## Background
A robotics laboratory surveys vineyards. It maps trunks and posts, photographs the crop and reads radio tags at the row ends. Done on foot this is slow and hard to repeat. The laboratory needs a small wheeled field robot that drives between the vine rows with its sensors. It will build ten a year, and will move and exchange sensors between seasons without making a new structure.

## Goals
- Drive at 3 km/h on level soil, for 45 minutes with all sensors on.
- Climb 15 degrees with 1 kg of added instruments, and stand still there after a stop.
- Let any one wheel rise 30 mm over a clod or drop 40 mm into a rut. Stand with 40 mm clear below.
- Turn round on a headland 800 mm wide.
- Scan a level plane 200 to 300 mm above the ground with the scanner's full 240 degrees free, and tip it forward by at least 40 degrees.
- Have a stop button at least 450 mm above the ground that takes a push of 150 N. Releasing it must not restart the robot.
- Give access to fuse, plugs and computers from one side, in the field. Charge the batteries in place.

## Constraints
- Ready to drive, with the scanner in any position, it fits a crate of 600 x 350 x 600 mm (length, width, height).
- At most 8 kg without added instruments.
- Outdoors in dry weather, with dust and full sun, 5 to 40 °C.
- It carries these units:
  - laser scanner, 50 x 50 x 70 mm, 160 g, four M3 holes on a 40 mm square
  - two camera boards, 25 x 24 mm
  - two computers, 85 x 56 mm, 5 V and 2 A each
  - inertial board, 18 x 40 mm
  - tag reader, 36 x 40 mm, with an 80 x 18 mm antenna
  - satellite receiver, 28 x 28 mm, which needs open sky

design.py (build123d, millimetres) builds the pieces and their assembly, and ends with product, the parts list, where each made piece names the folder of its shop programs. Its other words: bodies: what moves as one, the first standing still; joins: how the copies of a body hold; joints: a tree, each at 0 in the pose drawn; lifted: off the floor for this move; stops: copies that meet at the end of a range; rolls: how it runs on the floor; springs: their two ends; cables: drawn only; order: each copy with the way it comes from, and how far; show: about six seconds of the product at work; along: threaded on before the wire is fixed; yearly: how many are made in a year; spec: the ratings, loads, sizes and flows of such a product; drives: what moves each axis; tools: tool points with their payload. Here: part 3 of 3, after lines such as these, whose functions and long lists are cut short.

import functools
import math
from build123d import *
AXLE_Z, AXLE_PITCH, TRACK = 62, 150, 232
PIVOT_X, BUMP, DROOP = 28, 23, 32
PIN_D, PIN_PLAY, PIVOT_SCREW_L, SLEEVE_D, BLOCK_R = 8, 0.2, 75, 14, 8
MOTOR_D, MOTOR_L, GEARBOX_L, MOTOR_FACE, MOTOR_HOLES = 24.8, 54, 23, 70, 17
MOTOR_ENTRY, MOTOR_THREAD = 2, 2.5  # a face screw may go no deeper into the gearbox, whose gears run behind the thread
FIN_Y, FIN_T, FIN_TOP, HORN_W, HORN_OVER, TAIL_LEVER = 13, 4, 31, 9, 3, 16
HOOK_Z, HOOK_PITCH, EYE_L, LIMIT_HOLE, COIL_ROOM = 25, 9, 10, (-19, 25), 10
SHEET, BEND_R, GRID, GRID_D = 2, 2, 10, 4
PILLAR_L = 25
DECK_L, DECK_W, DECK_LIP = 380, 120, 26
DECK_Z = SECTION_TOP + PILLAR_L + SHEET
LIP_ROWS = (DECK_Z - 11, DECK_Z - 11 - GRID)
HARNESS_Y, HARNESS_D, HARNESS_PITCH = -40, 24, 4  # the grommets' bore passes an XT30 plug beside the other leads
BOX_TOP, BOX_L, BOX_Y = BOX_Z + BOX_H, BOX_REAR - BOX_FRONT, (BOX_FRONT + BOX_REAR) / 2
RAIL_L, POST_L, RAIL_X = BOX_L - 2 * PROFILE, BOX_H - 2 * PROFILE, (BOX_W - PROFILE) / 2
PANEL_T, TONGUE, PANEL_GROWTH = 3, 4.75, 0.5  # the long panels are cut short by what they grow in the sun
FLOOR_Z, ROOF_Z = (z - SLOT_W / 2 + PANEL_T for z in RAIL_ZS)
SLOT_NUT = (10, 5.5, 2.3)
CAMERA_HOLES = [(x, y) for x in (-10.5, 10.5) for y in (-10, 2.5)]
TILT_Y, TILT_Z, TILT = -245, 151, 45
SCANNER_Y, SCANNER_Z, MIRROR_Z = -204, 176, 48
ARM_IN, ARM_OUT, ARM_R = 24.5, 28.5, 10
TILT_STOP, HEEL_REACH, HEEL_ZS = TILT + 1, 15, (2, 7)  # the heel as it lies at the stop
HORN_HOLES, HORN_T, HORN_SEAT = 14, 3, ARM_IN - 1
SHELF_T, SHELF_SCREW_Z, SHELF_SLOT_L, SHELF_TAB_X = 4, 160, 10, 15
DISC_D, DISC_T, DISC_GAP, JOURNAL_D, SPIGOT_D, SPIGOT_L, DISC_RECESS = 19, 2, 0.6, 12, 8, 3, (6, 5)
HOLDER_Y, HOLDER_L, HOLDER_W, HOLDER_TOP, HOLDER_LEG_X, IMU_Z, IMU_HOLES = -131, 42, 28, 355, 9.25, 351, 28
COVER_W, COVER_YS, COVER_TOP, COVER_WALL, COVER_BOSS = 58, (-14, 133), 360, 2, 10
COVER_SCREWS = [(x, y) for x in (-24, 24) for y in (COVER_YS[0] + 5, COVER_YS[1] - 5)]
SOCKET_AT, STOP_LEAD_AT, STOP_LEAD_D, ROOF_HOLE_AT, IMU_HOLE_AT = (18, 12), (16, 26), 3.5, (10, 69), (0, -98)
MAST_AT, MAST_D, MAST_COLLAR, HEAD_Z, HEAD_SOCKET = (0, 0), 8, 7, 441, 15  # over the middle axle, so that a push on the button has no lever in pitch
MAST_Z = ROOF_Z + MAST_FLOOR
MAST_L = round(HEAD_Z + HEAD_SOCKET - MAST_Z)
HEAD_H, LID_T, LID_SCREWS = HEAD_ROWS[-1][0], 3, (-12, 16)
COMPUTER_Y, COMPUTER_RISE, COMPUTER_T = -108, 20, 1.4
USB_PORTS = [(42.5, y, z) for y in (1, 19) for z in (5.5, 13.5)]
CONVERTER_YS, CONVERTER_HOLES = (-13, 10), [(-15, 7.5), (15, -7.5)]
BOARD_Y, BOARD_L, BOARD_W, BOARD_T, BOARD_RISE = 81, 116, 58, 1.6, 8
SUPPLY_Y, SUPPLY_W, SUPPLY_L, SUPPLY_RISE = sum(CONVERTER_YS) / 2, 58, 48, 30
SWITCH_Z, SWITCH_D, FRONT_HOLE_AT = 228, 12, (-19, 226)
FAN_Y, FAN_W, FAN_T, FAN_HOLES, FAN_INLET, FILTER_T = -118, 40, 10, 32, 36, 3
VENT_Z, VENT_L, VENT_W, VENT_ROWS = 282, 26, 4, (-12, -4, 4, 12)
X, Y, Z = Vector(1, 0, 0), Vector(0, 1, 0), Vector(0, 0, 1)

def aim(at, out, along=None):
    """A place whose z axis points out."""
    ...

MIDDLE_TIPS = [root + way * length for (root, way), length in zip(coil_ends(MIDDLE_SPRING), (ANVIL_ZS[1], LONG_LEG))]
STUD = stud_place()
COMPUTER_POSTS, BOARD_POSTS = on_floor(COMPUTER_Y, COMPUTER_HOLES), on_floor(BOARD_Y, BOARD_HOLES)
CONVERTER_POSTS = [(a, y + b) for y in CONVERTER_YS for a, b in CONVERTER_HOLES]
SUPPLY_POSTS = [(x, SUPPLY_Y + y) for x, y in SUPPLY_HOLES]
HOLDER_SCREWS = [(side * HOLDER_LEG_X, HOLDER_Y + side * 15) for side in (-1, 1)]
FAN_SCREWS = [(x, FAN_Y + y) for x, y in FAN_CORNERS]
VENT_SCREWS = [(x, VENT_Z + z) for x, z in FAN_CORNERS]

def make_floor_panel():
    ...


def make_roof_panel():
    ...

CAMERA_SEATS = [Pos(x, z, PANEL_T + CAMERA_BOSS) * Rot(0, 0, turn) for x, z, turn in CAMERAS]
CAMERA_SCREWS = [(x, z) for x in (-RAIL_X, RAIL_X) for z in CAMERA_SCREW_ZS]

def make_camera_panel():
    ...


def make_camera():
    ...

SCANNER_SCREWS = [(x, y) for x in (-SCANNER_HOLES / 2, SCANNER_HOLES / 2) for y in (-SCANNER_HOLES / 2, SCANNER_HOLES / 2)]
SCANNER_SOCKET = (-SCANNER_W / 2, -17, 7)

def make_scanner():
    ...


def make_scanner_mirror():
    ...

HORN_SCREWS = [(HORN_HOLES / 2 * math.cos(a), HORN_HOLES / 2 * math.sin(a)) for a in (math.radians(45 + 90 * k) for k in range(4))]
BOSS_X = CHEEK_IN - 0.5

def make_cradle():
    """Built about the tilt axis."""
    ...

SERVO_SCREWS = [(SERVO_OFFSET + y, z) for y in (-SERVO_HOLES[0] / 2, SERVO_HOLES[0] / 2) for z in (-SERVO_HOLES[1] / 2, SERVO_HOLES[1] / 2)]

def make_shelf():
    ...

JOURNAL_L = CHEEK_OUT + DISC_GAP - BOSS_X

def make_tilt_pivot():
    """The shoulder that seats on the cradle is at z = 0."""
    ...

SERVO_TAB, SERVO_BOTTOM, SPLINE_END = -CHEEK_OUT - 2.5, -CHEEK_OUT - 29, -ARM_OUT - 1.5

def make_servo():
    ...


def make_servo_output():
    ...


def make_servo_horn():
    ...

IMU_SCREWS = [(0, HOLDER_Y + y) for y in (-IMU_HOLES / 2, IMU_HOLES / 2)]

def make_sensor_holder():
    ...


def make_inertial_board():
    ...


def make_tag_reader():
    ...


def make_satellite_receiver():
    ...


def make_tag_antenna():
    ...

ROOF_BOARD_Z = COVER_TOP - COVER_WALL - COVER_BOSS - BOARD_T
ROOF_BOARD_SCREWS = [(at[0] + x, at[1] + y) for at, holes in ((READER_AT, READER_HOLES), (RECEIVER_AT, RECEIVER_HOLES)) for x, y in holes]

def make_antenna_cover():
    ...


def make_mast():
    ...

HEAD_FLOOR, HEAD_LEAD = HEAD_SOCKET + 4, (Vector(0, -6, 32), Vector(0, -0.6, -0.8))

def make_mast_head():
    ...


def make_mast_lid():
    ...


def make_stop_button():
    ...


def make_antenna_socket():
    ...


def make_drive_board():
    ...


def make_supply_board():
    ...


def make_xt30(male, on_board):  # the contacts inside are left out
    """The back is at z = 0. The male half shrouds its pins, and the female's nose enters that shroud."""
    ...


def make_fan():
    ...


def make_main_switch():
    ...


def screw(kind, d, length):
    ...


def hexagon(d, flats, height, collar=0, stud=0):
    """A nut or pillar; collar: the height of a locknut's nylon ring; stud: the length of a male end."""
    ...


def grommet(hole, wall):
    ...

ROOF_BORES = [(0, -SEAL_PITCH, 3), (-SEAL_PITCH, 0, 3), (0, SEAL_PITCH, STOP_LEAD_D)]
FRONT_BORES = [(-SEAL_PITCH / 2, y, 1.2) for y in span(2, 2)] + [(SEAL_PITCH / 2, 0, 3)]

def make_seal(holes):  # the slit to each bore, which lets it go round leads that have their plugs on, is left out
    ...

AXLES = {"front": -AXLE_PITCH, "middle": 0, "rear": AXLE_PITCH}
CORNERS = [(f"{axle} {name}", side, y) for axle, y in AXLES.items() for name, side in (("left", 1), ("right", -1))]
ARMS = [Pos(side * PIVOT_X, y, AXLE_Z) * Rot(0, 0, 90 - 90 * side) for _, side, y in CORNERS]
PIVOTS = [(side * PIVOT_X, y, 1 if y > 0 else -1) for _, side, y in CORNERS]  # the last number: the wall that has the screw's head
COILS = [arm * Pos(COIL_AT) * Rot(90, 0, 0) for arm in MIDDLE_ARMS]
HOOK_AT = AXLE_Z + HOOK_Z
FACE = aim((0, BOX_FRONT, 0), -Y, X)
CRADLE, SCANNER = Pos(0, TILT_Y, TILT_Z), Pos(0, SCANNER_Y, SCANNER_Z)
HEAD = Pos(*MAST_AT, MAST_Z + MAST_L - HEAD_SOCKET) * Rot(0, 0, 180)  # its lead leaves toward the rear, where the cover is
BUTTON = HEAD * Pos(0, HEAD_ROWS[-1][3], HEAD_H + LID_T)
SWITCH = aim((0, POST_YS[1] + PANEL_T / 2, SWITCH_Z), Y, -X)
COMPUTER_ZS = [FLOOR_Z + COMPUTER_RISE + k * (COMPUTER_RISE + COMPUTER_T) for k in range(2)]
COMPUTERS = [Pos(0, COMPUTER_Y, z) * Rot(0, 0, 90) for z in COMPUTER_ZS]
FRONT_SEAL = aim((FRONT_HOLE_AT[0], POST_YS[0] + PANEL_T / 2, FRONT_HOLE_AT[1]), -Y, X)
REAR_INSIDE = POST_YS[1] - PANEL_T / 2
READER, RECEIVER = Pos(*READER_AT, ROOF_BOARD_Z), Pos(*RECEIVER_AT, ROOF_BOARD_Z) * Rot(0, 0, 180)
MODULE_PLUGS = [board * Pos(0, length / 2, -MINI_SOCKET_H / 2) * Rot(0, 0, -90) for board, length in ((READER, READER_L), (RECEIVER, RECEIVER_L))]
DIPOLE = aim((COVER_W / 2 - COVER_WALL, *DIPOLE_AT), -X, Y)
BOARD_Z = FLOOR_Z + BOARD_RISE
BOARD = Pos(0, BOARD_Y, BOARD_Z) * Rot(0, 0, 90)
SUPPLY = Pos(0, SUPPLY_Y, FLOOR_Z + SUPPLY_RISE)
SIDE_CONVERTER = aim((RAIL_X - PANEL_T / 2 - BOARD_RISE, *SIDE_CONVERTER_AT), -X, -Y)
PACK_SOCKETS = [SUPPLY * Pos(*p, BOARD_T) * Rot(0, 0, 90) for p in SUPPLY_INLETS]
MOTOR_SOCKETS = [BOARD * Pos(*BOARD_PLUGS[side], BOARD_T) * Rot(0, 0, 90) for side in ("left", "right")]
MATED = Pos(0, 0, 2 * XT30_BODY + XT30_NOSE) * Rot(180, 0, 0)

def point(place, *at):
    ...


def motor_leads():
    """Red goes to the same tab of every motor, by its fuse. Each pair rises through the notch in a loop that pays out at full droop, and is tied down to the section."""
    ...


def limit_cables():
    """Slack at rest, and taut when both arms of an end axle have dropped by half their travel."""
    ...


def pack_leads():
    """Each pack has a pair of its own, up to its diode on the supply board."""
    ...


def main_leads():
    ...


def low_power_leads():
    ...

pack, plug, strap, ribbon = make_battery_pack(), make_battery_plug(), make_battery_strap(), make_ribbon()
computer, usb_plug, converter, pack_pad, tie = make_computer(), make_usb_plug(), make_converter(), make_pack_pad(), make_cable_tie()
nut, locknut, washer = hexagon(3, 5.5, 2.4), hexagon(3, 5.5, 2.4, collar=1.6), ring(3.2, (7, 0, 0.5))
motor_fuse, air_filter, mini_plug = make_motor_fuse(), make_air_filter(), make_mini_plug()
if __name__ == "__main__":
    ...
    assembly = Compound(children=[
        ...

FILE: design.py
        Pos(0, 0, FLOOR_Z - PANEL_T) * make_floor_panel(),  # Floor panel-1
        Pos(0, 0, ROOF_Z - PANEL_T) * make_roof_panel(),  # Roof panel-1
        Pos(0, HARNESS_Y, FLOOR_Z - PANEL_T) * grommet(HARNESS_D, PANEL_T),  # Panel grommet-1
        Pos(*ROOF_HOLE_AT, ROOF_Z - PANEL_T) * make_seal(ROOF_BORES),  # Roof seal-1
        Pos(*IMU_HOLE_AT, ROOF_Z - PANEL_T) * make_seal([(0, 0, 3)]),  # Lead seal-1
        FRONT_SEAL * make_seal(FRONT_BORES),  # Front seal-1
        Pos(0, FAN_Y, FLOOR_Z) * make_fan(),  # Fan-1
        *[place * air_filter for place in (aim((0, FAN_Y, FLOOR_Z - PANEL_T), -Z, X), aim((0, REAR_INSIDE, VENT_Z), -Y, X))],  # Air filter
        *[aim((*p, FLOOR_Z - PANEL_T - FILTER_T), -Z) * screw("ISO7380", 3, 20) for p in FAN_SCREWS],  # Fan screw
        *[aim((x, REAR_INSIDE + PANEL_T, z), Y) * screw("ISO7380", 3, 10) for x, z in VENT_SCREWS],  # Vent screw
        *[aim((x, REAR_INSIDE - FILTER_T, z), -Y) * nut for x, z in VENT_SCREWS],  # Vent nut
        *[Pos(*p, FLOOR_Z + FAN_T) * nut for p in FAN_SCREWS],  # Fan nut
        BOARD * make_drive_board(),  # Drive board-1
        *[place * make_xt30(male=False, on_board=True) for place in MOTOR_SOCKETS],  # Motor socket
        *[place * MATED * make_xt30(male=True, on_board=False) for place in MOTOR_SOCKETS],  # Motor plug
        SUPPLY * make_supply_board(),  # Supply board-1
        *[place * make_xt30(male=True, on_board=True) for place in PACK_SOCKETS],  # Supply socket
        *[place * MATED * make_xt30(male=False, on_board=False) for place in PACK_SOCKETS],  # Supply plug
        *[Pos(*p, FLOOR_Z) * hexagon(3, 5.5, SUPPLY_RISE) for p in SUPPLY_POSTS],  # Supply pillar
        *[place * converter for place in [Pos(0, y, BOARD_Z) for y in CONVERTER_YS] + [SIDE_CONVERTER]],  # Converter
        *[Pos(*p, FLOOR_Z) * hexagon(3, 5.5, BOARD_RISE) for p in BOARD_POSTS + CONVERTER_POSTS] + [SIDE_CONVERTER * Pos(*p, -BOARD_RISE) * hexagon(3, 5.5, BOARD_RISE) for p in CONVERTER_HOLES],  # Board pillar
        *[aim((*p, FLOOR_Z - PANEL_T), -Z) * screw("ISO7380", 3, 6) for p in BOARD_POSTS + CONVERTER_POSTS + SUPPLY_POSTS] + [SIDE_CONVERTER * aim((*p, -BOARD_RISE - PANEL_T), -Z) * screw("ISO7380", 3, 6) for p in CONVERTER_HOLES],  # Floor screw
        *[Pos(*p, FLOOR_Z + rise + BOARD_T) * screw("ISO7380", 3, 5) for posts, rise in ((BOARD_POSTS + CONVERTER_POSTS, BOARD_RISE), (SUPPLY_POSTS, SUPPLY_RISE)) for p in posts] + [SIDE_CONVERTER * Pos(*p, BOARD_T) * screw("ISO7380", 3, 5) for p in CONVERTER_HOLES],  # Board screw
        *[place * computer for place in COMPUTERS],  # Computer
        *[COMPUTERS[1] * Pos(port) * usb_plug for port in USB_PORTS],  # USB plug
        *[Pos(*p, FLOOR_Z) * hexagon(2.5, 5, COMPUTER_RISE) for p in COMPUTER_POSTS],  # Computer pillar
        *[Pos(*p, COMPUTER_ZS[0] + COMPUTER_T) * hexagon(2.5, 5, COMPUTER_RISE, stud=6) for p in COMPUTER_POSTS],  # Stacking pillar
        *[aim((*p, FLOOR_Z - PANEL_T), -Z) * screw("ISO7045", 2.5, 8) for p in COMPUTER_POSTS] + [Pos(*p, COMPUTER_ZS[1] + COMPUTER_T) * screw("ISO7045", 2.5, 8) for p in COMPUTER_POSTS],  # Computer screw
        SWITCH * make_main_switch(),  # Main switch-1
        SWITCH * hexagon(SWITCH_D, 15, 2.5),  # Switch nut-1
        FACE * make_camera_panel(),  # Camera panel-1
        *[FACE * Pos(*p, PANEL_T) * washer for p in CAMERA_SCREWS],  # Panel washer
        *[FACE * Pos(*p, PANEL_T + 0.5) * screw("ISO4762", 3, 8) for p in CAMERA_SCREWS],  # Panel screw
        FACE * CAMERA_SEATS[0] * make_camera(),  # Colour camera-1
        FACE * CAMERA_SEATS[1] * make_camera(),  # Infrared camera-1
        *[FACE * seat * Pos(*p, 1) * screw("TAPPING", 2.2, 6.5) for seat in CAMERA_SEATS for p in CAMERA_HOLES],  # Camera screw
        *[FACE * seat * ribbon for seat in CAMERA_SEATS],  # Camera ribbon
        Location() * make_shelf(),  # Shelf-1
        *[FACE * Pos(x, SHELF_SCREW_Z, SHELF_T) * screw("ISO7380", 3, 8) for x in (-RAIL_X, RAIL_X)],  # Shelf screw
        *[aim((x, -DECK_L / 2 - SHELF_T, LIP_ROWS[0]), -Y) * screw("ISO7380", 3, 12) for x in (-SHELF_TAB_X, SHELF_TAB_X)],  # Tab screw
        *[aim((x, -DECK_L / 2 + SHEET, LIP_ROWS[0]), Y, X) * locknut for x in (-SHELF_TAB_X, SHELF_TAB_X)],  # Tab nut
        CRADLE * make_cradle(),  # Cradle-1
        CRADLE * make_servo(),  # Servo-1
        CRADLE * make_servo_output(),  # Servo output-1
        CRADLE * make_servo_horn(),  # Servo horn-1
        *[CRADLE * aim((SERVO_TAB, y, z), -X) * screw("TAPPING", 2.9, 9.5) for y, z in SERVO_SCREWS],  # Servo screw
        *[CRADLE * aim((-HORN_SEAT, y, z), X) * screw("ISO7380", 3, 8) for y, z in HORN_SCREWS],  # Horn screw
        CRADLE * aim((-ARM_OUT, 0, 0), X) * screw("ISO7380", 3, 6),  # Spline screw-1
        CRADLE * aim((BOSS_X, 0, 0), X) * make_tilt_pivot(),  # Tilt pivot-1
        CRADLE * aim((BOSS_X + JOURNAL_L + DISC_T - DISC_RECESS[1], 0, 0), X) * screw("ISO4762", 3, 20),  # Tilt screw-1
        CRADLE * aim((ARM_IN, 0, 0), -X) * locknut,  # Tilt nut-1
        SCANNER * make_scanner(),  # Scanner-1
        SCANNER * make_scanner_mirror(),  # Scanner mirror-1
        SCANNER * Pos(SCANNER_SOCKET) * mini_plug,  # Scanner plug-1
        *[SCANNER * aim((*p, -3), -Z) * screw("ISO7380", 3, 8) for p in SCANNER_SCREWS],  # Scanner screw
        Location() * make_sensor_holder(),  # Sensor holder-1
        *[aim((*p, ROOF_Z - PANEL_T), -Z) * screw("TAPPING", 2.2, 9.5) for p in HOLDER_SCREWS],  # Holder screw
        Pos(0, HOLDER_Y, IMU_Z) * make_inertial_board(),  # Inertial board-1
        *[Pos(*p, IMU_Z + BOARD_T) * screw("TAPPING", 2.2, 6.5) for p in IMU_SCREWS] + [aim((*p, ROOF_BOARD_Z), -Z) * screw("TAPPING", 2.2, 6.5) for p in ROOF_BOARD_SCREWS],  # Sensor screw
        Location() * make_antenna_cover(),  # Antenna cover-1
        *[aim((*p, ROOF_Z - PANEL_T), -Z) * screw("TAPPING", 2.9, 13) for p in COVER_SCREWS],  # Cover screw
        READER * make_tag_reader(),  # Tag reader-1
        DIPOLE * make_tag_antenna(),  # Tag antenna-1
        RECEIVER * make_satellite_receiver(),  # Satellite receiver-1
        *[place * mini_plug for place in MODULE_PLUGS],  # Module plug
        Pos(*SOCKET_AT, COVER_TOP) * make_antenna_socket(),  # Antenna socket-1
        aim((*SOCKET_AT, COVER_TOP - COVER_WALL), -Z) * hexagon(6, 8, 2),  # Socket nut-1
        Pos(*MAST_AT, MAST_Z + MAST_L / 2) * make_mast(),  # Mast-1
        aim((*MAST_AT, ROOF_Z - PANEL_T), -Z) * screw("ISO7380", 4, 16),  # Mast screw-1
        HEAD * Pos(0, 0, HEAD_FLOOR) * screw("ISO7380", 4, 12),  # Head screw-1
        HEAD * make_mast_head(),  # Mast head-1
        HEAD * Pos(0, 0, HEAD_H) * make_mast_lid(),  # Mast lid-1
        *[HEAD * Pos(0, y, HEAD_H + LID_T) * screw("TAPPING", 2.2, 9.5) for y in LID_SCREWS],  # Lid screw
        BUTTON * make_stop_button(),  # Stop button-1
        BUTTON * aim((0, 0, -LID_T), -Z, X) * hexagon(16, 19, 3),  # Button nut-1
    ])


def copies(name, *numbers):
    """Copy names; each number is one copy, or a range of them."""
    return [f"{name}-{k}" for n in numbers for k in (n if isinstance(n, range) else [n])]


def batch(name, each, k=0):
    """The k-th run of so many copies."""
    return copies(name, range(each * k + 1, each * (k + 1) + 1))


def put(names, way=None, travel=30, **more):
    step = {"put": [names] if isinstance(names, str) else names, **more}
    return step if way is None else {**step, "from": [round(v, 3) for v in way], "travel": travel}


def group(name, *steps):
    return {"group": name, "steps": list(steps)}


def made(material, finish, *names):
    return {name: {"folder": name.lower().replace(" ", "_"), "material": material, "finish": finish} for name in names}


def standard(size, *names):
    return {name: {"bought": size, "finish": "stainless steel"} for name in names}


def unit(name, finish, grams, *threads, **more):
    return {"bought": name, "finish": finish, "grams": grams, **({"threads": list(threads)} if threads else {}), **more}


def thread(d, pitch, start, end, male=False):
    return {"male": male, "d": d, "pitch": pitch, "from": list(start), "to": list(end)}


def arm_steps(k):
    n, (_, side, y) = k + 1, CORNERS[k]
    spring = [] if y else [put(f"Middle spring-{k - 1}", -side * Y, 25)]
    return group(f"arm {n}", put(f"Motor housing-{n}"), group(f"motor {n}", put([f"Gearmotor-{n}", f"Gearmotor shaft-{n}"]), put(f"Motor fuse-{n}", -side * X, 10)), put(f"@motor {n}", -Z, 40),
                 put(batch("Motor screw", 2, k), side * X, 10), put(f"Motor cap-{n}", -Z), put(batch("Cap screw", 2, 2 * k), -Z), put(batch("Cap screw", 2, 2 * k + 1), Z),
                 put(f"Hub-{n}", side * X, 15), put(f"Set screw-{n}", Z, 10), put(f"Pivot pin-{n}", Y, 70), *spring)


def pillar_steps(*numbers):
    return put(copies("Deck pillar", *numbers), Z), put(copies("Pillar screw", *numbers), -Z, 15)


def pivot_steps(k):
    return put(batch("Pivot nut", 2, k), -Z, 20), put(batch("Pivot screw", 2, k), PIVOTS[2 * k][2] * Y, 80)


def middle_arm_step(k):
    """Up from below, and then along the spring's long leg, which goes through the stud's eye."""
    leg = point(ARMS[k] * STUD, -12, 0, 0) - point(ARMS[k] * STUD, 0, 0, 0)
    return put(f"@arm {k + 1}", path=[[round(v, 3) for v in leg], [0, 0, -60]])


def end_axle_steps(name, k, n):
    """The two arms on their shared spring."""
    return group(name, put(f"@arm {2 * k + 1}"), put(f"Spring grommet-{2 * n - 1}", -Y, 12), put(f"End spring-{n}", -Y, 60),
                 group(name + " right", put(f"@arm {2 * k + 2}"), put(f"Spring grommet-{2 * n}", Y, 12)), put(f"@{name} right", -Y, 80), *[put(c, in_place="threaded") for c in batch("Cable ferrule", 2, n - 1)])


def bay_steps(n, way, axle, pillars):
    """A tray, the end section beyond it, and that section's arms."""
    k = n - 1
    return (put(batch("Spacer", 4, n), way * Y), put(f"Battery tray-{n}", way * Y, 40), put(batch("Tray nut", 2, 2 * k), -X, 15), put(batch("Tray nut", 2, 2 * k + 1), X, 15), put(batch("Tray screw", 4, k), way * Y, 20),
            put(batch("Spacer", 4, 3 * k), way * Y), group(f"section {n}", put(f"End section-{n}"), *pillar_steps(*pillars)), put(f"@section {n}", way * Y, 40),
            put(batch("Section nut", 4, k), -way * Y, 10), put(batch("Section screw", 4, k), way * Y, 20), put(f"@{axle}", -Z, 70), *pivot_steps(2 * k))


def wheel_steps(k):
    n, out = k + 1, CORNERS[k][1] * X
    return (group(f"wheel {n}", put(f"Tyre-{n}"), put(f"Tyre insert-{n}", out, 70), put(f"Rim-{n}", out, 70)), put(f"@wheel {n}", out, 70), put(f"Wheel screw-{n}", out, 40))


ORDER = [
    *[arm_steps(k) for k in range(6)],
    end_axle_steps("front axle", 0, 1), end_axle_steps("rear axle", 2, 2),
    put("Middle section-1"), *pillar_steps(range(3, 7)), put("Terminal strip-1", Z), put(batch("Strip nut", 2), -Z, 10), put(batch("Strip screw", 2), Z),
    put(batch("Spring stud", 2), -Z, 40), put("Stud screw-1", -Y, 15), put("Stud screw-2", Y, 15),
    middle_arm_step(2), middle_arm_step(3), *pivot_steps(1),
    *bay_steps(1, -1, "front axle", (1, 2)), *bay_steps(2, 1, "rear axle", (7, 8)),
    put(batch("Cable tie", 6), in_place="tied"), put(batch("Pack pad", 4), Z, 50),
    *[step for n in range(1, 5) for step in (put(f"Battery pack-{n}", Z, 70), put(f"Battery strap-{n}", in_place="tied"))], put(batch("Battery plug", 4), X, 15), put("Pack thermostat-1", Z, 10),
    group("drive board", put("Drive board-1"), put(batch("Motor socket", 2), Z)), group("supply board", put("Supply board-1"), put(batch("Supply socket", 4), Z)),
    group("floor", put("Floor panel-1"), put("Panel grommet-1", Z, 10), put("Fan-1", Z), put("Air filter-1", -Z, 10), put(batch("Fan screw", 4), -Z, 25), put(batch("Fan nut", 4), Z, 10),
          put(batch("Board pillar", 8) + batch("Supply pillar", 4) + batch("Computer pillar", 4), Z), put(batch("Floor screw", 12) + batch("Computer screw", 4), -Z, 15),
          put("@drive board", Z), put(["Computer-1", *batch("Converter", 2)], Z, 40), put(batch("Board screw", 8) + batch("Stacking pillar", 4), Z),
          put("@supply board", Z), put("Computer-2", Z), put(batch("Board screw", 4, 2) + batch("Computer screw", 4, 1), Z)),
    group("cover", put("Antenna cover-1"), put("Antenna socket-1", Z), put("Socket nut-1", -Z, 40), put("Tag antenna-1", path=[[-4, 0, 0], [0, 0, -40]]),
          put(["Tag reader-1", "Satellite receiver-1"], -Z, 40), put(copies("Sensor screw", range(3, 9)), -Z, 40), put("Module plug-1", path=[[0, 6, 0], [0, 0, -30]]), put("Module plug-2", path=[[0, -6, 0], [0, 0, -30]])),
    group("lid", put("Mast lid-1"), put("Stop button-1", Z, 40), put("Button nut-1", -Z, 40)),
    group("roof", put("Roof panel-1"), put(["Roof seal-1", "Lead seal-1"], Z, 10), put("Sensor holder-1", Z), put(batch("Holder screw", 2), -Z, 15), put("Inertial board-1", Z), put(batch("Sensor screw", 2), Z),
          put("@cover", Z, 50), put(batch("Cover screw", 4), -Z, 20), put("Mast-1", Z, 50), put("Mast screw-1", -Z, 20), put("Mast head-1", Z), put("Head screw-1", Z, 80), put("@lid", Z, 50), put(batch("Lid screw", 2), Z),
          put("Long rail-3", -X), put("Long rail-4", X), put(copies("Rail nut", range(9, 17)) + copies("Pane nut", 2, 4), Y, 320), put("Cross rail-3", -Y), put("Cross rail-4", Y)),
    group("rear panel", put("Rear panel-1"), put("Main switch-1", -Y, 40), put("Switch nut-1", Y), put("Air filter-2", -Y, 10), put(batch("Vent screw", 4), Y, 15), put(batch("Vent nut", 4), -Y, 10)),
    group("front panel", put("Front panel-1"), put("Front seal-1", -Y, 10)),
    group("left pane", put("Side panel-1"), put(copies("Board pillar", 9, 10), -X), put(copies("Floor screw", 13, 14), X, 15), put("Converter-3", -X), put(copies("Board screw", 13, 14), -X)),
    group("cameras", put("Camera panel-1"), put(["Colour camera-1", "Infrared camera-1"], -Y), put(batch("Camera screw", 8), -Y)),
    group("cradle", put("Cradle-1"), put("Servo horn-1", -X), put(batch("Horn screw", 4), X, 12), put(["Scanner-1", "Scanner mirror-1"], Z), put(batch("Scanner screw", 4), -Z), put("Scanner plug-1", -X)),

    group("box", put("@floor"), put("Long rail-1", -X), put("Long rail-2", X), put(batch("Rail nut", 8) + batch("Foot nut", 4) + copies("Pane nut", 1, 3), Y, 320), put("Cross rail-1", -Y), put("Cross rail-2", Y),
          put(batch("Post", 4), Z), put(batch("Post nut", 16) + batch("Face nut", 6) + copies("Pane nut", 5, 6), Z, 190), put("@left pane", Z, 190), put("@front panel", Z, 190), put("@rear panel", Z, 190), put("@roof", Z, 40),
          *[step for k, way in enumerate((-X, X)) for step in (put(batch("Corner bracket", 4, k), way), put(batch("Bracket screw", 16, k) + batch("Corner screw", 4, k), way))],
          put("@cameras", -Y), put(batch("Panel washer", 4), -Y), put(batch("Panel screw", 4), -Y), put(batch("Camera ribbon", 2), in_place="threaded"),
          put(batch("Spacer", 4, 4), -Z), group("deck", put("Deck-1"), put("Deck grommet-1", Z, 10)), put("@deck", -Z), put(batch("Foot washer", 4), -Z), put(batch("Foot screw", 4), -Z),
          put("Shelf-1", -Y, 40), put("Shelf screw-1", path=[[0, -10, 0], [-20, 0, 10]]), put("Shelf screw-2", path=[[0, -10, 0], [20, 0, 10]]), put(batch("Tab nut", 2), Y, 10), put(batch("Tab screw", 2), -Y, 20),
          put("@cradle", path=[[0, -7, 7], [0, 0, 25], [0, -90, 0]]), put(["Servo-1", "Servo output-1"], -X, 50), put(batch("Servo screw", 4), -X, 40), put("Spline screw-1", X, 12),
          put("Tilt pivot-1", X), put("Tilt nut-1", -X, 10), put("Tilt screw-1", X)),
    put("@box", Z, 60), put(batch("Deck screw", 8), Z, 12),  # the chassis's leads are in their strip by now, and their plugs are drawn up through the grommets
    put(batch("Supply plug", 4) + batch("Motor plug", 2), path=[[0, 0, 35], [-80, 0, 0]]), put(batch("USB plug", 4), path=[[0, 12, 0], [-70, 0, 0]]),
    put("Service panel-1", -X), put(batch("Pane washer", 6), -X, 10), put(batch("Pane screw", 6), -X, 15),
    *[step for k in range(6) for step in wheel_steps(k)],
]

GEARMOTOR = "DC gear motor 25 mm, 6 V, 75:1, 160 rpm, 1.08 N m and 6.6 A stalled at 7.2 V"
SERVO = "standard servo with metal gears, 5 V, 0.9 N m"
SCANNER_UNIT = "2D laser scanner URG-04LX-UG01, USB 5 V 0.5 A, with mirror motor"
PIECES = {
    **made("aluminium 5052-H32", "black anodised", "Middle section", "End section", "Battery tray", "Deck"),
    **made("aluminium 6063-T6", "aluminium", "Long rail", "Cross rail", "Post"),
    **made("aluminium 6061-T6", "aluminium", "Spacer", "Mast"),
    **made("acrylic", "clear", "Side panel", "Service panel", "Front panel", "Rear panel", "Floor panel", "Roof panel"),
    **made("PA12", "black plastic", "Motor housing", "Motor cap", "Corner bracket", "Camera panel", "Shelf", "Cradle", "Mast head", "Mast lid"),
    **made("PA12", "#b3141c paint", "Rim"),
    **made("PA12", "#e2261f plastic", "Sensor holder"),
    **made("PA12", "white plastic", "Antenna cover"),
    **made("acetal (POM)", "#e2261f plastic", "Tilt pivot"),
    **made("stainless steel 303", "stainless steel", "Pivot pin", "Spring stud"),
    **made("spring steel", "nickel", "End spring", "Middle spring"),
    **made("brass C360", "nickel", "Hub"),
    **made("foam", "grey foam", "Tyre insert"),
    **made("FR4", "green plastic", "Drive board", "Supply board"),
    "Tyre": unit("studded model truck tyre 120 x 60 for a 2.2 inch rim", "black rubber", 130, material="rubber NR"),
    "Gearmotor": unit(GEARMOTOR, "zinc steel", 88, *[thread(3, 0.5, (MOTOR_FACE, y, 0), (MOTOR_FACE - MOTOR_THREAD, y, 0)) for y in (-MOTOR_HOLES / 2, MOTOR_HOLES / 2)]),
    "Gearmotor shaft": unit(GEARMOTOR, "steel", 2),
    "Motor fuse": unit("resettable PTC fuse 16 V, holds 2.5 A, trips at 4.7 A", "#d9a520 plastic", 0.5),
    "Servo": unit(SERVO, "black plastic", 52),
    "Servo output": unit(SERVO, "brass", 3, thread(3, 0.5, (SPLINE_END, 0, 0), (SPLINE_END - 7, 0, 0))),
    "Servo horn": unit("aluminium servo disc 20 mm, 25 splines, 4 x M3", "aluminium", 3, *[thread(3, 0.5, (-ARM_OUT, *p), (-ARM_OUT - HORN_T, *p)) for p in HORN_SCREWS]),
    "Scanner": unit(SCANNER_UNIT, "black plastic", 150, *[thread(3, 0.5, (*p, 0), (*p, 6)) for p in SCANNER_SCREWS]),
    "Scanner mirror": unit(SCANNER_UNIT, "chrome", 10),
    **dict.fromkeys(("Scanner plug", "Module plug"), unit("angled mini USB plug", "black plastic", 3)),
    "USB plug": unit("USB A plug", "black plastic", 4),
    "Colour camera": unit("camera module 25 x 24, 3.3 V", "#3f9a6c plastic", 3),
    "Infrared camera": unit("camera module 25 x 24 without infrared filter, 3.3 V", "#1c1c22 plastic", 3),
    "Camera ribbon": unit("flat flexible cable, 15 way", "white plastic", 1, flexible=True),
    "Computer": unit("Raspberry Pi single-board computer, 5 V 2 A", "green plastic", 45),
    "Converter": unit("step-up and step-down converter module, 3 to 30 V in, 5 V 5 A out", "#1f5fb8 plastic", 15),
    "Inertial board": unit("inertial measurement module, USB 5 V 0.05 A", "#8fbfa8 plastic", 5),
    "Tag reader": unit("UHF tag reader module, USB 5 V 0.4 A", "green plastic", 15),
    "Tag antenna": unit("self-adhesive dipole antenna 868 MHz, 80 x 18, with coaxial lead", "black plastic", 3),
    "Satellite receiver": unit("GNSS receiver module with patch antenna, USB 5 V 0.07 A", "#1f5fb8 plastic", 14),
    "Antenna socket": unit("coaxial bulkhead socket with cap", "nickel", 4, thread(6, 0.75, (0, 0, 0), (0, 0, -7), True)),
    "Socket nut": unit("panel nut M6 x 0.75", "nickel", 0.4, thread(6, 0.75, (0, 0, 0), (0, 0, 2))),
    "Main switch": unit("toggle switch 12 V 50 A, M12 bush", "nickel", 28, thread(SWITCH_D, 1, (0, 0, -PANEL_T), (0, 0, 7), True)),
    "Switch nut": unit("panel nut M12 x 1", "nickel", 2, thread(SWITCH_D, 1, (0, 0, 0), (0, 0, 2.5))),
    "Stop button": unit("latching mushroom stop button 16 mm, 1 NC, 24 V 3 A", "#d01f26 plastic", 14, thread(16, 1, (0, 0, 0), (0, 0, -12), True)),
    "Button nut": unit("panel nut M16 x 1", "black plastic", 1, thread(16, 1, (0, 0, 0), (0, 0, 3))),
    "Battery pack": unit("NiMH battery pack 7.2 V 3000 mAh, six sub-C cells, 15 A resettable fuse, T-socket", "#aab4d0 plastic", 340),
    "Battery plug": unit("T-plug 50 A", "#c81e2a plastic", 4),
    "Supply socket": unit("XT30 board connector, male, 30 A", "#f0c419 plastic", 1.2),
    "Supply plug": unit("XT30 cable plug, female, 30 A", "#f0c419 plastic", 1.2),
    "Motor socket": unit("XT30 board connector, female, 30 A", "#f0c419 plastic", 1.2),
    "Motor plug": unit("XT30 cable plug, male, 30 A", "#f0c419 plastic", 1.2),
    "Battery strap": unit("hook-and-loop strap 20 x 200", "black fabric", 3, material="fabric", flexible=True),
    "Terminal strip": unit("terminal strip, 4 poles at 10 mm, 6 mm2, 41 A", "#eeeadc plastic", 24),
    "Deck pillar": unit("hexagon spacer M3 x 25", "nickel", 4, thread(3, 0.5, (0, 0, 0), (0, 0, PILLAR_L)), material="brass"),
    "Board pillar": unit("hexagon spacer M3 x 8", "nickel", 1.3, thread(3, 0.5, (0, 0, 0), (0, 0, BOARD_RISE)), material="brass"),
    "Supply pillar": unit("hexagon spacer M3 x 30", "nickel", 4.8, thread(3, 0.5, (0, 0, 0), (0, 0, SUPPLY_RISE)), material="brass"),
    **dict.fromkeys(("Rail nut", "Post nut", "Face nut", "Foot nut", "Pane nut"), unit("M3 slot nut with leaf spring for 15 mm profile", "zinc steel", 0.9, thread(3, 0.5, (0, 0, 0), (0, 0, SLOT_NUT[2])))),
    "Computer pillar": unit("hexagon spacer M2.5 x 20", "brass", 3, thread(2.5, 0.45, (0, 0, 0), (0, 0, COMPUTER_RISE))),
    "Stacking pillar": unit("hexagon spacer M2.5 x 20 with stud", "brass", 3.5, thread(2.5, 0.45, (0, 0, COMPUTER_RISE), (0, 0, COMPUTER_RISE - 8)), thread(2.5, 0.45, (0, 0, 0), (0, 0, -6), True)),
    "Spring grommet": unit("flanged rubber bush 10 long, bore 3, for a 6 mm hole", "black rubber", 0.3, material="rubber"),
    "Deck grommet": unit("rubber grommet for a 24 mm hole in 2 mm", "black rubber", 1.2, material="rubber"),
    "Panel grommet": unit("rubber grommet for a 24 mm hole in 3 mm", "black rubber", 1.4, material="rubber"),
    **{name: unit(f"split sealing grommet for an 18 mm hole in 3 mm, {leads}", "black rubber", 1.8, material="rubber EPDM")
       for name, leads in (("Roof seal", "three leads"), ("Lead seal", "one lead"), ("Front seal", "four leads"))},
    "Air filter": unit("mesh filter for a 40 mm fan", "black plastic", 2),
    "Cable tie": unit("nylon cable tie 2.5 x 100", "white plastic", 0.2, material="PA6", flexible=True),
    "Fan": unit("fan 40 x 40 x 10, 5 V 0.5 W", "black plastic", 14),
    "Pack pad": unit("self-adhesive foam pad 44 x 26 x 6", "black foam", 0.5, material="foam"),
    "Pack thermostat": unit("bimetal thermostat 20 x 7.5 x 3.6, normally closed, opens at 60 C, 5 A", "white plastic", 2),
    "Cable ferrule": unit("crimp stop for 1.2 mm wire rope", "aluminium", 0.1),
    **standard("ISO7380 M3x5", "Motor screw", "Board screw"),
    **standard("ISO7380 M3x6", "Bracket screw", "Floor screw", "Spline screw"),
    **standard("ISO7380 M3x8", "Pillar screw", "Deck screw", "Shelf screw", "Scanner screw", "Horn screw", "Pane screw"),
    **standard("ISO7380 M3x10", "Corner screw", "Vent screw"),
    **standard("ISO7380 M3x12", "Tab screw"),
    **standard("ISO7380 M3x14", "Section screw"),
    **standard("ISO7380 M3x16", "Tray screw"),
    **standard("ISO7380 M3x20", "Fan screw"),
    **standard("ISO7380 M4x8", "Stud screw"),
    **standard("ISO7380 M4x12", "Head screw"),
    **standard("ISO7380 M4x16", "Mast screw"),
    **standard("ISO4762 M3x8", "Panel screw"),
    **standard("ISO4762 M3x14", "Foot screw"),
    **standard("ISO4762 M3x16", "Strip screw"),
    **standard("ISO4762 M3x20", "Tilt screw"),
    **standard(f"ISO4762 M4x{PIVOT_SCREW_L}", "Pivot screw"),
    **standard("ISO4762 M4x12", "Wheel screw"),
    **standard("ISO7045 M2.5x8", "Computer screw"),
    **standard("ISO4026 M3x4", "Set screw"),
    **standard("TAPPING 2.2x6.5", "Camera screw", "Sensor screw"),
    **standard("TAPPING 2.2x9.5", "Holder screw", "Lid screw"),
    **standard("TAPPING 2.9x9.5", "Servo screw"),
    **standard("TAPPING 2.9x13", "Cap screw", "Cover screw"),
    **standard("ISO4032 M3", "Fan nut", "Vent nut", "Section nut"),
    **standard("ISO4032 M4", "Pivot nut"),
    **standard("ISO10511 M3", "Tray nut", "Tab nut", "Tilt nut", "Strip nut"),
    **standard("ISO7089 M3", "Foot washer", "Panel washer", "Pane washer"),
}

SECTIONS = {"front": "End section-1", "middle": "Middle section-1", "rear": "End section-2"}
END_ARM_NUMBERS = {1: 1, 2: 2, 5: 3, 6: 4}  # an end arm's number, and that of its grommet and ferrule
ARM_BODIES = {f"{corner} arm": [*[f"{name}-{k + 1}" for name in ("Motor housing", "Motor cap", "Gearmotor", "Motor fuse")], *batch("Cap screw", 4, k), *batch("Motor screw", 2, k),
                                *[f"{name}-{END_ARM_NUMBERS[k + 1]}" for name in ("Spring grommet", "Cable ferrule") if y]] for k, (corner, _, y) in enumerate(CORNERS)}
WHEEL_BODIES = {f"{corner} wheel": [f"{name}-{k + 1}" for name in ("Gearmotor shaft", "Hub", "Set screw", "Rim", "Tyre insert", "Tyre", "Wheel screw")] for k, (corner, _, _) in enumerate(CORNERS)}

product = {
    "name": "Six-wheel vineyard monitoring robot",
    "yearly": 10,
    "pieces": PIECES,
    "bodies": {
        "chassis": ["Middle section-1"], **ARM_BODIES, **WHEEL_BODIES,
        "cradle": ["Cradle-1", "Servo output-1", "Servo horn-1", "Spline screw-1", "Tilt pivot-1", "Tilt screw-1", "Tilt nut-1", "Scanner-1", "Scanner plug-1", *batch("Horn screw", 4), *batch("Scanner screw", 4)],
        "mirror": ["Scanner mirror-1"],
    },
    "joins": [
        *[[f"Tyre-{n}", f"Rim-{n}", "glue"] for n in range(1, 7)],
        *[[f"Spring grommet-{n}", f"Motor housing-{arm}", "press"] for arm, n in END_ARM_NUMBERS.items()],
        *[[f"Motor fuse-{n}", f"Gearmotor-{n}", "solder"] for n in range(1, 7)],
        *[[name, board, "solder"] for board, names in (("Supply board-1", batch("Supply socket", 4)), ("Drive board-1", batch("Motor socket", 2))) for name in names],
        ["Tag antenna-1", "Antenna cover-1", "glue"],
        *[[f"Battery strap-{k + 1}", name, "tie"] for k in range(4) for name in (f"Battery tray-{k // 2 + 1}", f"Battery pack-{k + 1}")],
        *[[f"Cable tie-{k + 1}", SECTIONS[corner.split()[0]], "tie"] for k, (corner, _, _) in enumerate(CORNERS)],
        *[[f"Pack pad-{k + 1}", f"Battery tray-{k // 2 + 1}", "glue"] for k in range(4)],
        ["Pack thermostat-1", "Battery pack-2", "glue"],  # on peelable thermal tape, and on this pack only
        # Plugs are held by sprung contacts and pull out by hand
        *[[f"Battery plug-{n}", f"Battery pack-{n}", "press"] for n in range(1, 5)],
        *[[name, "Computer-2", "press"] for name in batch("USB plug", 4)],
        *[[f"{kind} plug-{n + 1}", f"{kind} socket-{n + 1}", "press"] for kind, count in (("Supply", 4), ("Motor", 2)) for n in range(count)],
        ["Scanner plug-1", "Scanner-1", "press"], ["Module plug-1", "Tag reader-1", "press"], ["Module plug-2", "Satellite receiver-1", "press"],
        ["Servo horn-1", "Servo output-1", "press"],  # a 25-tooth spline, kept on by its screw
        ["Camera ribbon-1", "Colour camera-1", "press"], ["Camera ribbon-2", "Infrared camera-1", "press"],  # clamped by the socket's latch
    ],
    "joints": [
        *[{"name": f"{corner} swing", "type": "hinge", "on": "chassis", "moves": f"{corner} arm", "at": [side * PIVOT_X, y, AXLE_Z], "axis": [0, -side, 0], "range": [-DROOP, BUMP], "lifted": True} for corner, side, y in CORNERS],
        *[{"name": f"{corner} drive", "type": "hinge", "on": f"{corner} arm", "moves": f"{corner} wheel", "at": [side * TRACK / 2, y, AXLE_Z], "axis": [1, 0, 0]} for corner, side, y in CORNERS],
        {"name": "scanner tilt", "type": "hinge", "on": "chassis", "moves": "cradle", "at": [0, TILT_Y, TILT_Z], "axis": [1, 0, 0], "range": [0, TILT_STOP]},
        {"name": "scan", "type": "hinge", "on": "cradle", "moves": "mirror", "at": [0, SCANNER_Y, SCANNER_Z + MIRROR_Z], "axis": [0, 0, 1]},
    ],
    "stops": [
        *[{"joint": f"{corner} swing", "at": at, "between": [f"Motor housing-{k + 1}", SECTIONS[corner.split()[0]]]} for k, (corner, _, _) in enumerate(CORNERS) for at in (-DROOP, BUMP)],
        {"joint": "scanner tilt", "at": TILT_STOP, "between": ["Cradle-1", "Shelf-1"]},
    ],
    "springs": [
        *[{"copy": f"End spring-{n}", "from": [f"{axle} left arm", [PIVOT_X, AXLES[axle] + FIN_Y + EYE_L, HOOK_AT]], "to": [f"{axle} right arm", [-PIVOT_X, AXLES[axle] - FIN_Y - EYE_L, HOOK_AT]]} for n, axle in ((1, "front"), (2, "rear"))],
        *[{"copy": f"Middle spring-{k + 1}", "from": ["chassis", list(point(COILS[k], MIDDLE_TIPS[1]))], "to": [f"middle {name} arm", list(point(COILS[k], MIDDLE_TIPS[0]))]} for k, name in enumerate(("left", "right"))],
    ],
    "drives": [
        *[{"joint": f"{corner} drive", "by": [f"Gearmotor-{k + 1}", f"Gearmotor shaft-{k + 1}"], "rated": 0.27, "peak": 1.08, "speed": 960, "brake": False} for k, (corner, _, _) in enumerate(CORNERS)],
        {"joint": "scanner tilt", "by": ["Servo-1", "Servo output-1"], "rated": 0.3, "peak": 0.9, "speed": 300, "brake": False},
        {"joint": "scan", "by": ["Scanner-1", "Scanner mirror-1"], "rated": 0.002, "peak": 0.005, "speed": 3600, "brake": False},
    ],
    "rolls": {"along": [0, -1, 0], "wheels": [[f"{corner} drive", f"Tyre-{k + 1}"] for k, (corner, _, _) in enumerate(CORNERS)]},
    "tools": [{"on": "Deck-1", "at": [0, BOX_Y, DECK_Z], "payload_kg": 1}],
    # Rails
    #   7.2 V, 45 A peak: four packs, each with its own 15 A fuse -> T-plug -> 1.5 mm2 pair -> XT30 and ideal diode on the supply board, so that no pack feeds another or a pulled plug
    #     -> fuse F1 30 A -> XT60 -> 4 mm2 leads -> main switch 50 A -> drive board J1
    #   7.2 V for the motors: J1 -> two MOSFET bridges of 30 A peak, each with its shunt and its 30 A relay, K1 left and K2 right
    #   7.2 V for the logic, 5 A: J1 -> fuse F2 8 A -> J6 -> converter 1, and J9 -> converter 3; both hold their output down to 3 V in
    #   7.2 V for the servo, 1.5 A: J1 -> fuse F3 3 A -> switch Q12 -> J8 -> converter 2
    #   5 V 5 A, of which 2.1 A are used: converter 1 -> pins 4 (5 V) and 6 (ground) of the lower computer's header, and the fan, which blows from the floor's filter to the rear panel's
    #   5 V 5 A, of which 3.0 A are used: converter 3 -> the same pins of the upper computer's header, and by its USB sockets the sensors
    #   5 V 5 A: converter 2 -> servo
    # Loads and inputs
    #   left and right gearmotors, 3 x 6.6 A a side stalled: bridge -> relay -> XT30 J2, J3 -> 2.5 mm2 leads -> strip poles 3, 4 and 1, 2 -> 0.75 mm2 leads -> each motor's own 2.5 A resettable fuse
    #     the controller U5 reads each side's current and the supply: it allows 20 A for 0.5 s, then 7 A, trips at 25 A, and stops the robot at 6 V
    #     the diodes take no current back, so it brakes by shorting the motors, and does so whenever the rail passes 9.5 V
    #   stop button: white lead beside the mast -> J5; pack thermostat: white lead from the front bay -> J7; both in series with the relays' coils
    #     an open loop drops both relays, whose rest contacts short the motors: the robot creeps at 0.2 m/s on 15 degrees, as it does when switched off or on loss of link
    #     it also clears the latch U9, which cuts the servo and holds the relays off until the operator's start command; U5 reads loop and latch, and stops the bridges too
    #   speed commands: serial, by the grey lead from the upper computer's header -> J4: pin 8 (TXD) to J4.1, 10 (RXD) to J4.2, 7 (GPIO4) to J4.3 (UPDI), 9 (ground) to J4.4
    #   servo: pulses from pin 12 (PWM0) of the upper computer's header; scanner, inertial board, tag reader, receiver: USB leads to the upper computer
    #   tag reader: coaxial lead to the dipole inside the cover; the capped socket on the cover is the receiver's input for an outside antenna
    #   cameras: a ribbon each to its own computer; the two computers share a patch lead
    # Leads of several cores are drawn as one, and the plugs of leads that stay with the box are left out at the boards and the headers
    "cables": [*motor_leads(), *limit_cables(), *pack_leads(), *main_leads(), *low_power_leads()],
    # Screws in metal threads without a locknut go in with medium thread lock, except those that bear on acrylic.
    # The roof pane and the cover are bedded in silicone.
    # For service, six screws free the right pane; with seven plugs pulled and eight screws out, box and deck lift off the packs, which are charged in place by their T-sockets.
    "order": ORDER,
    "show": [
        {"move": {"roll": 350, "scan": 720}, "seconds": 1.5},
        {"move": {"scanner tilt": TILT, "scan": 1440}, "seconds": 1},
        {"move": {"scanner tilt": 0, "scan": 2160}, "seconds": 0.8},
        {"move": {"roll": 450, "front left swing": 20}, "seconds": 0.6},
        {"move": {"roll": 600, "front left swing": 0, "middle left swing": 20, "front right swing": 15}, "seconds": 0.7},
        {"move": {"roll": 750, "middle left swing": 0, "rear left swing": 20, "front right swing": 0, "middle right swing": 15}, "seconds": 0.7},
        {"move": {"roll": 900, "rear left swing": 0, "middle right swing": 0, "rear right swing": 15}, "seconds": 0.7},
        {"move": {"roll": 1000, "rear right swing": 0}, "seconds": 0.5},
    ],
    "spec": {"grams": 6600, "volts": 7.2, "loads": [{"on": "Stop button-1", "newtons": 150, "way": [0, 0, -1]}]},
}
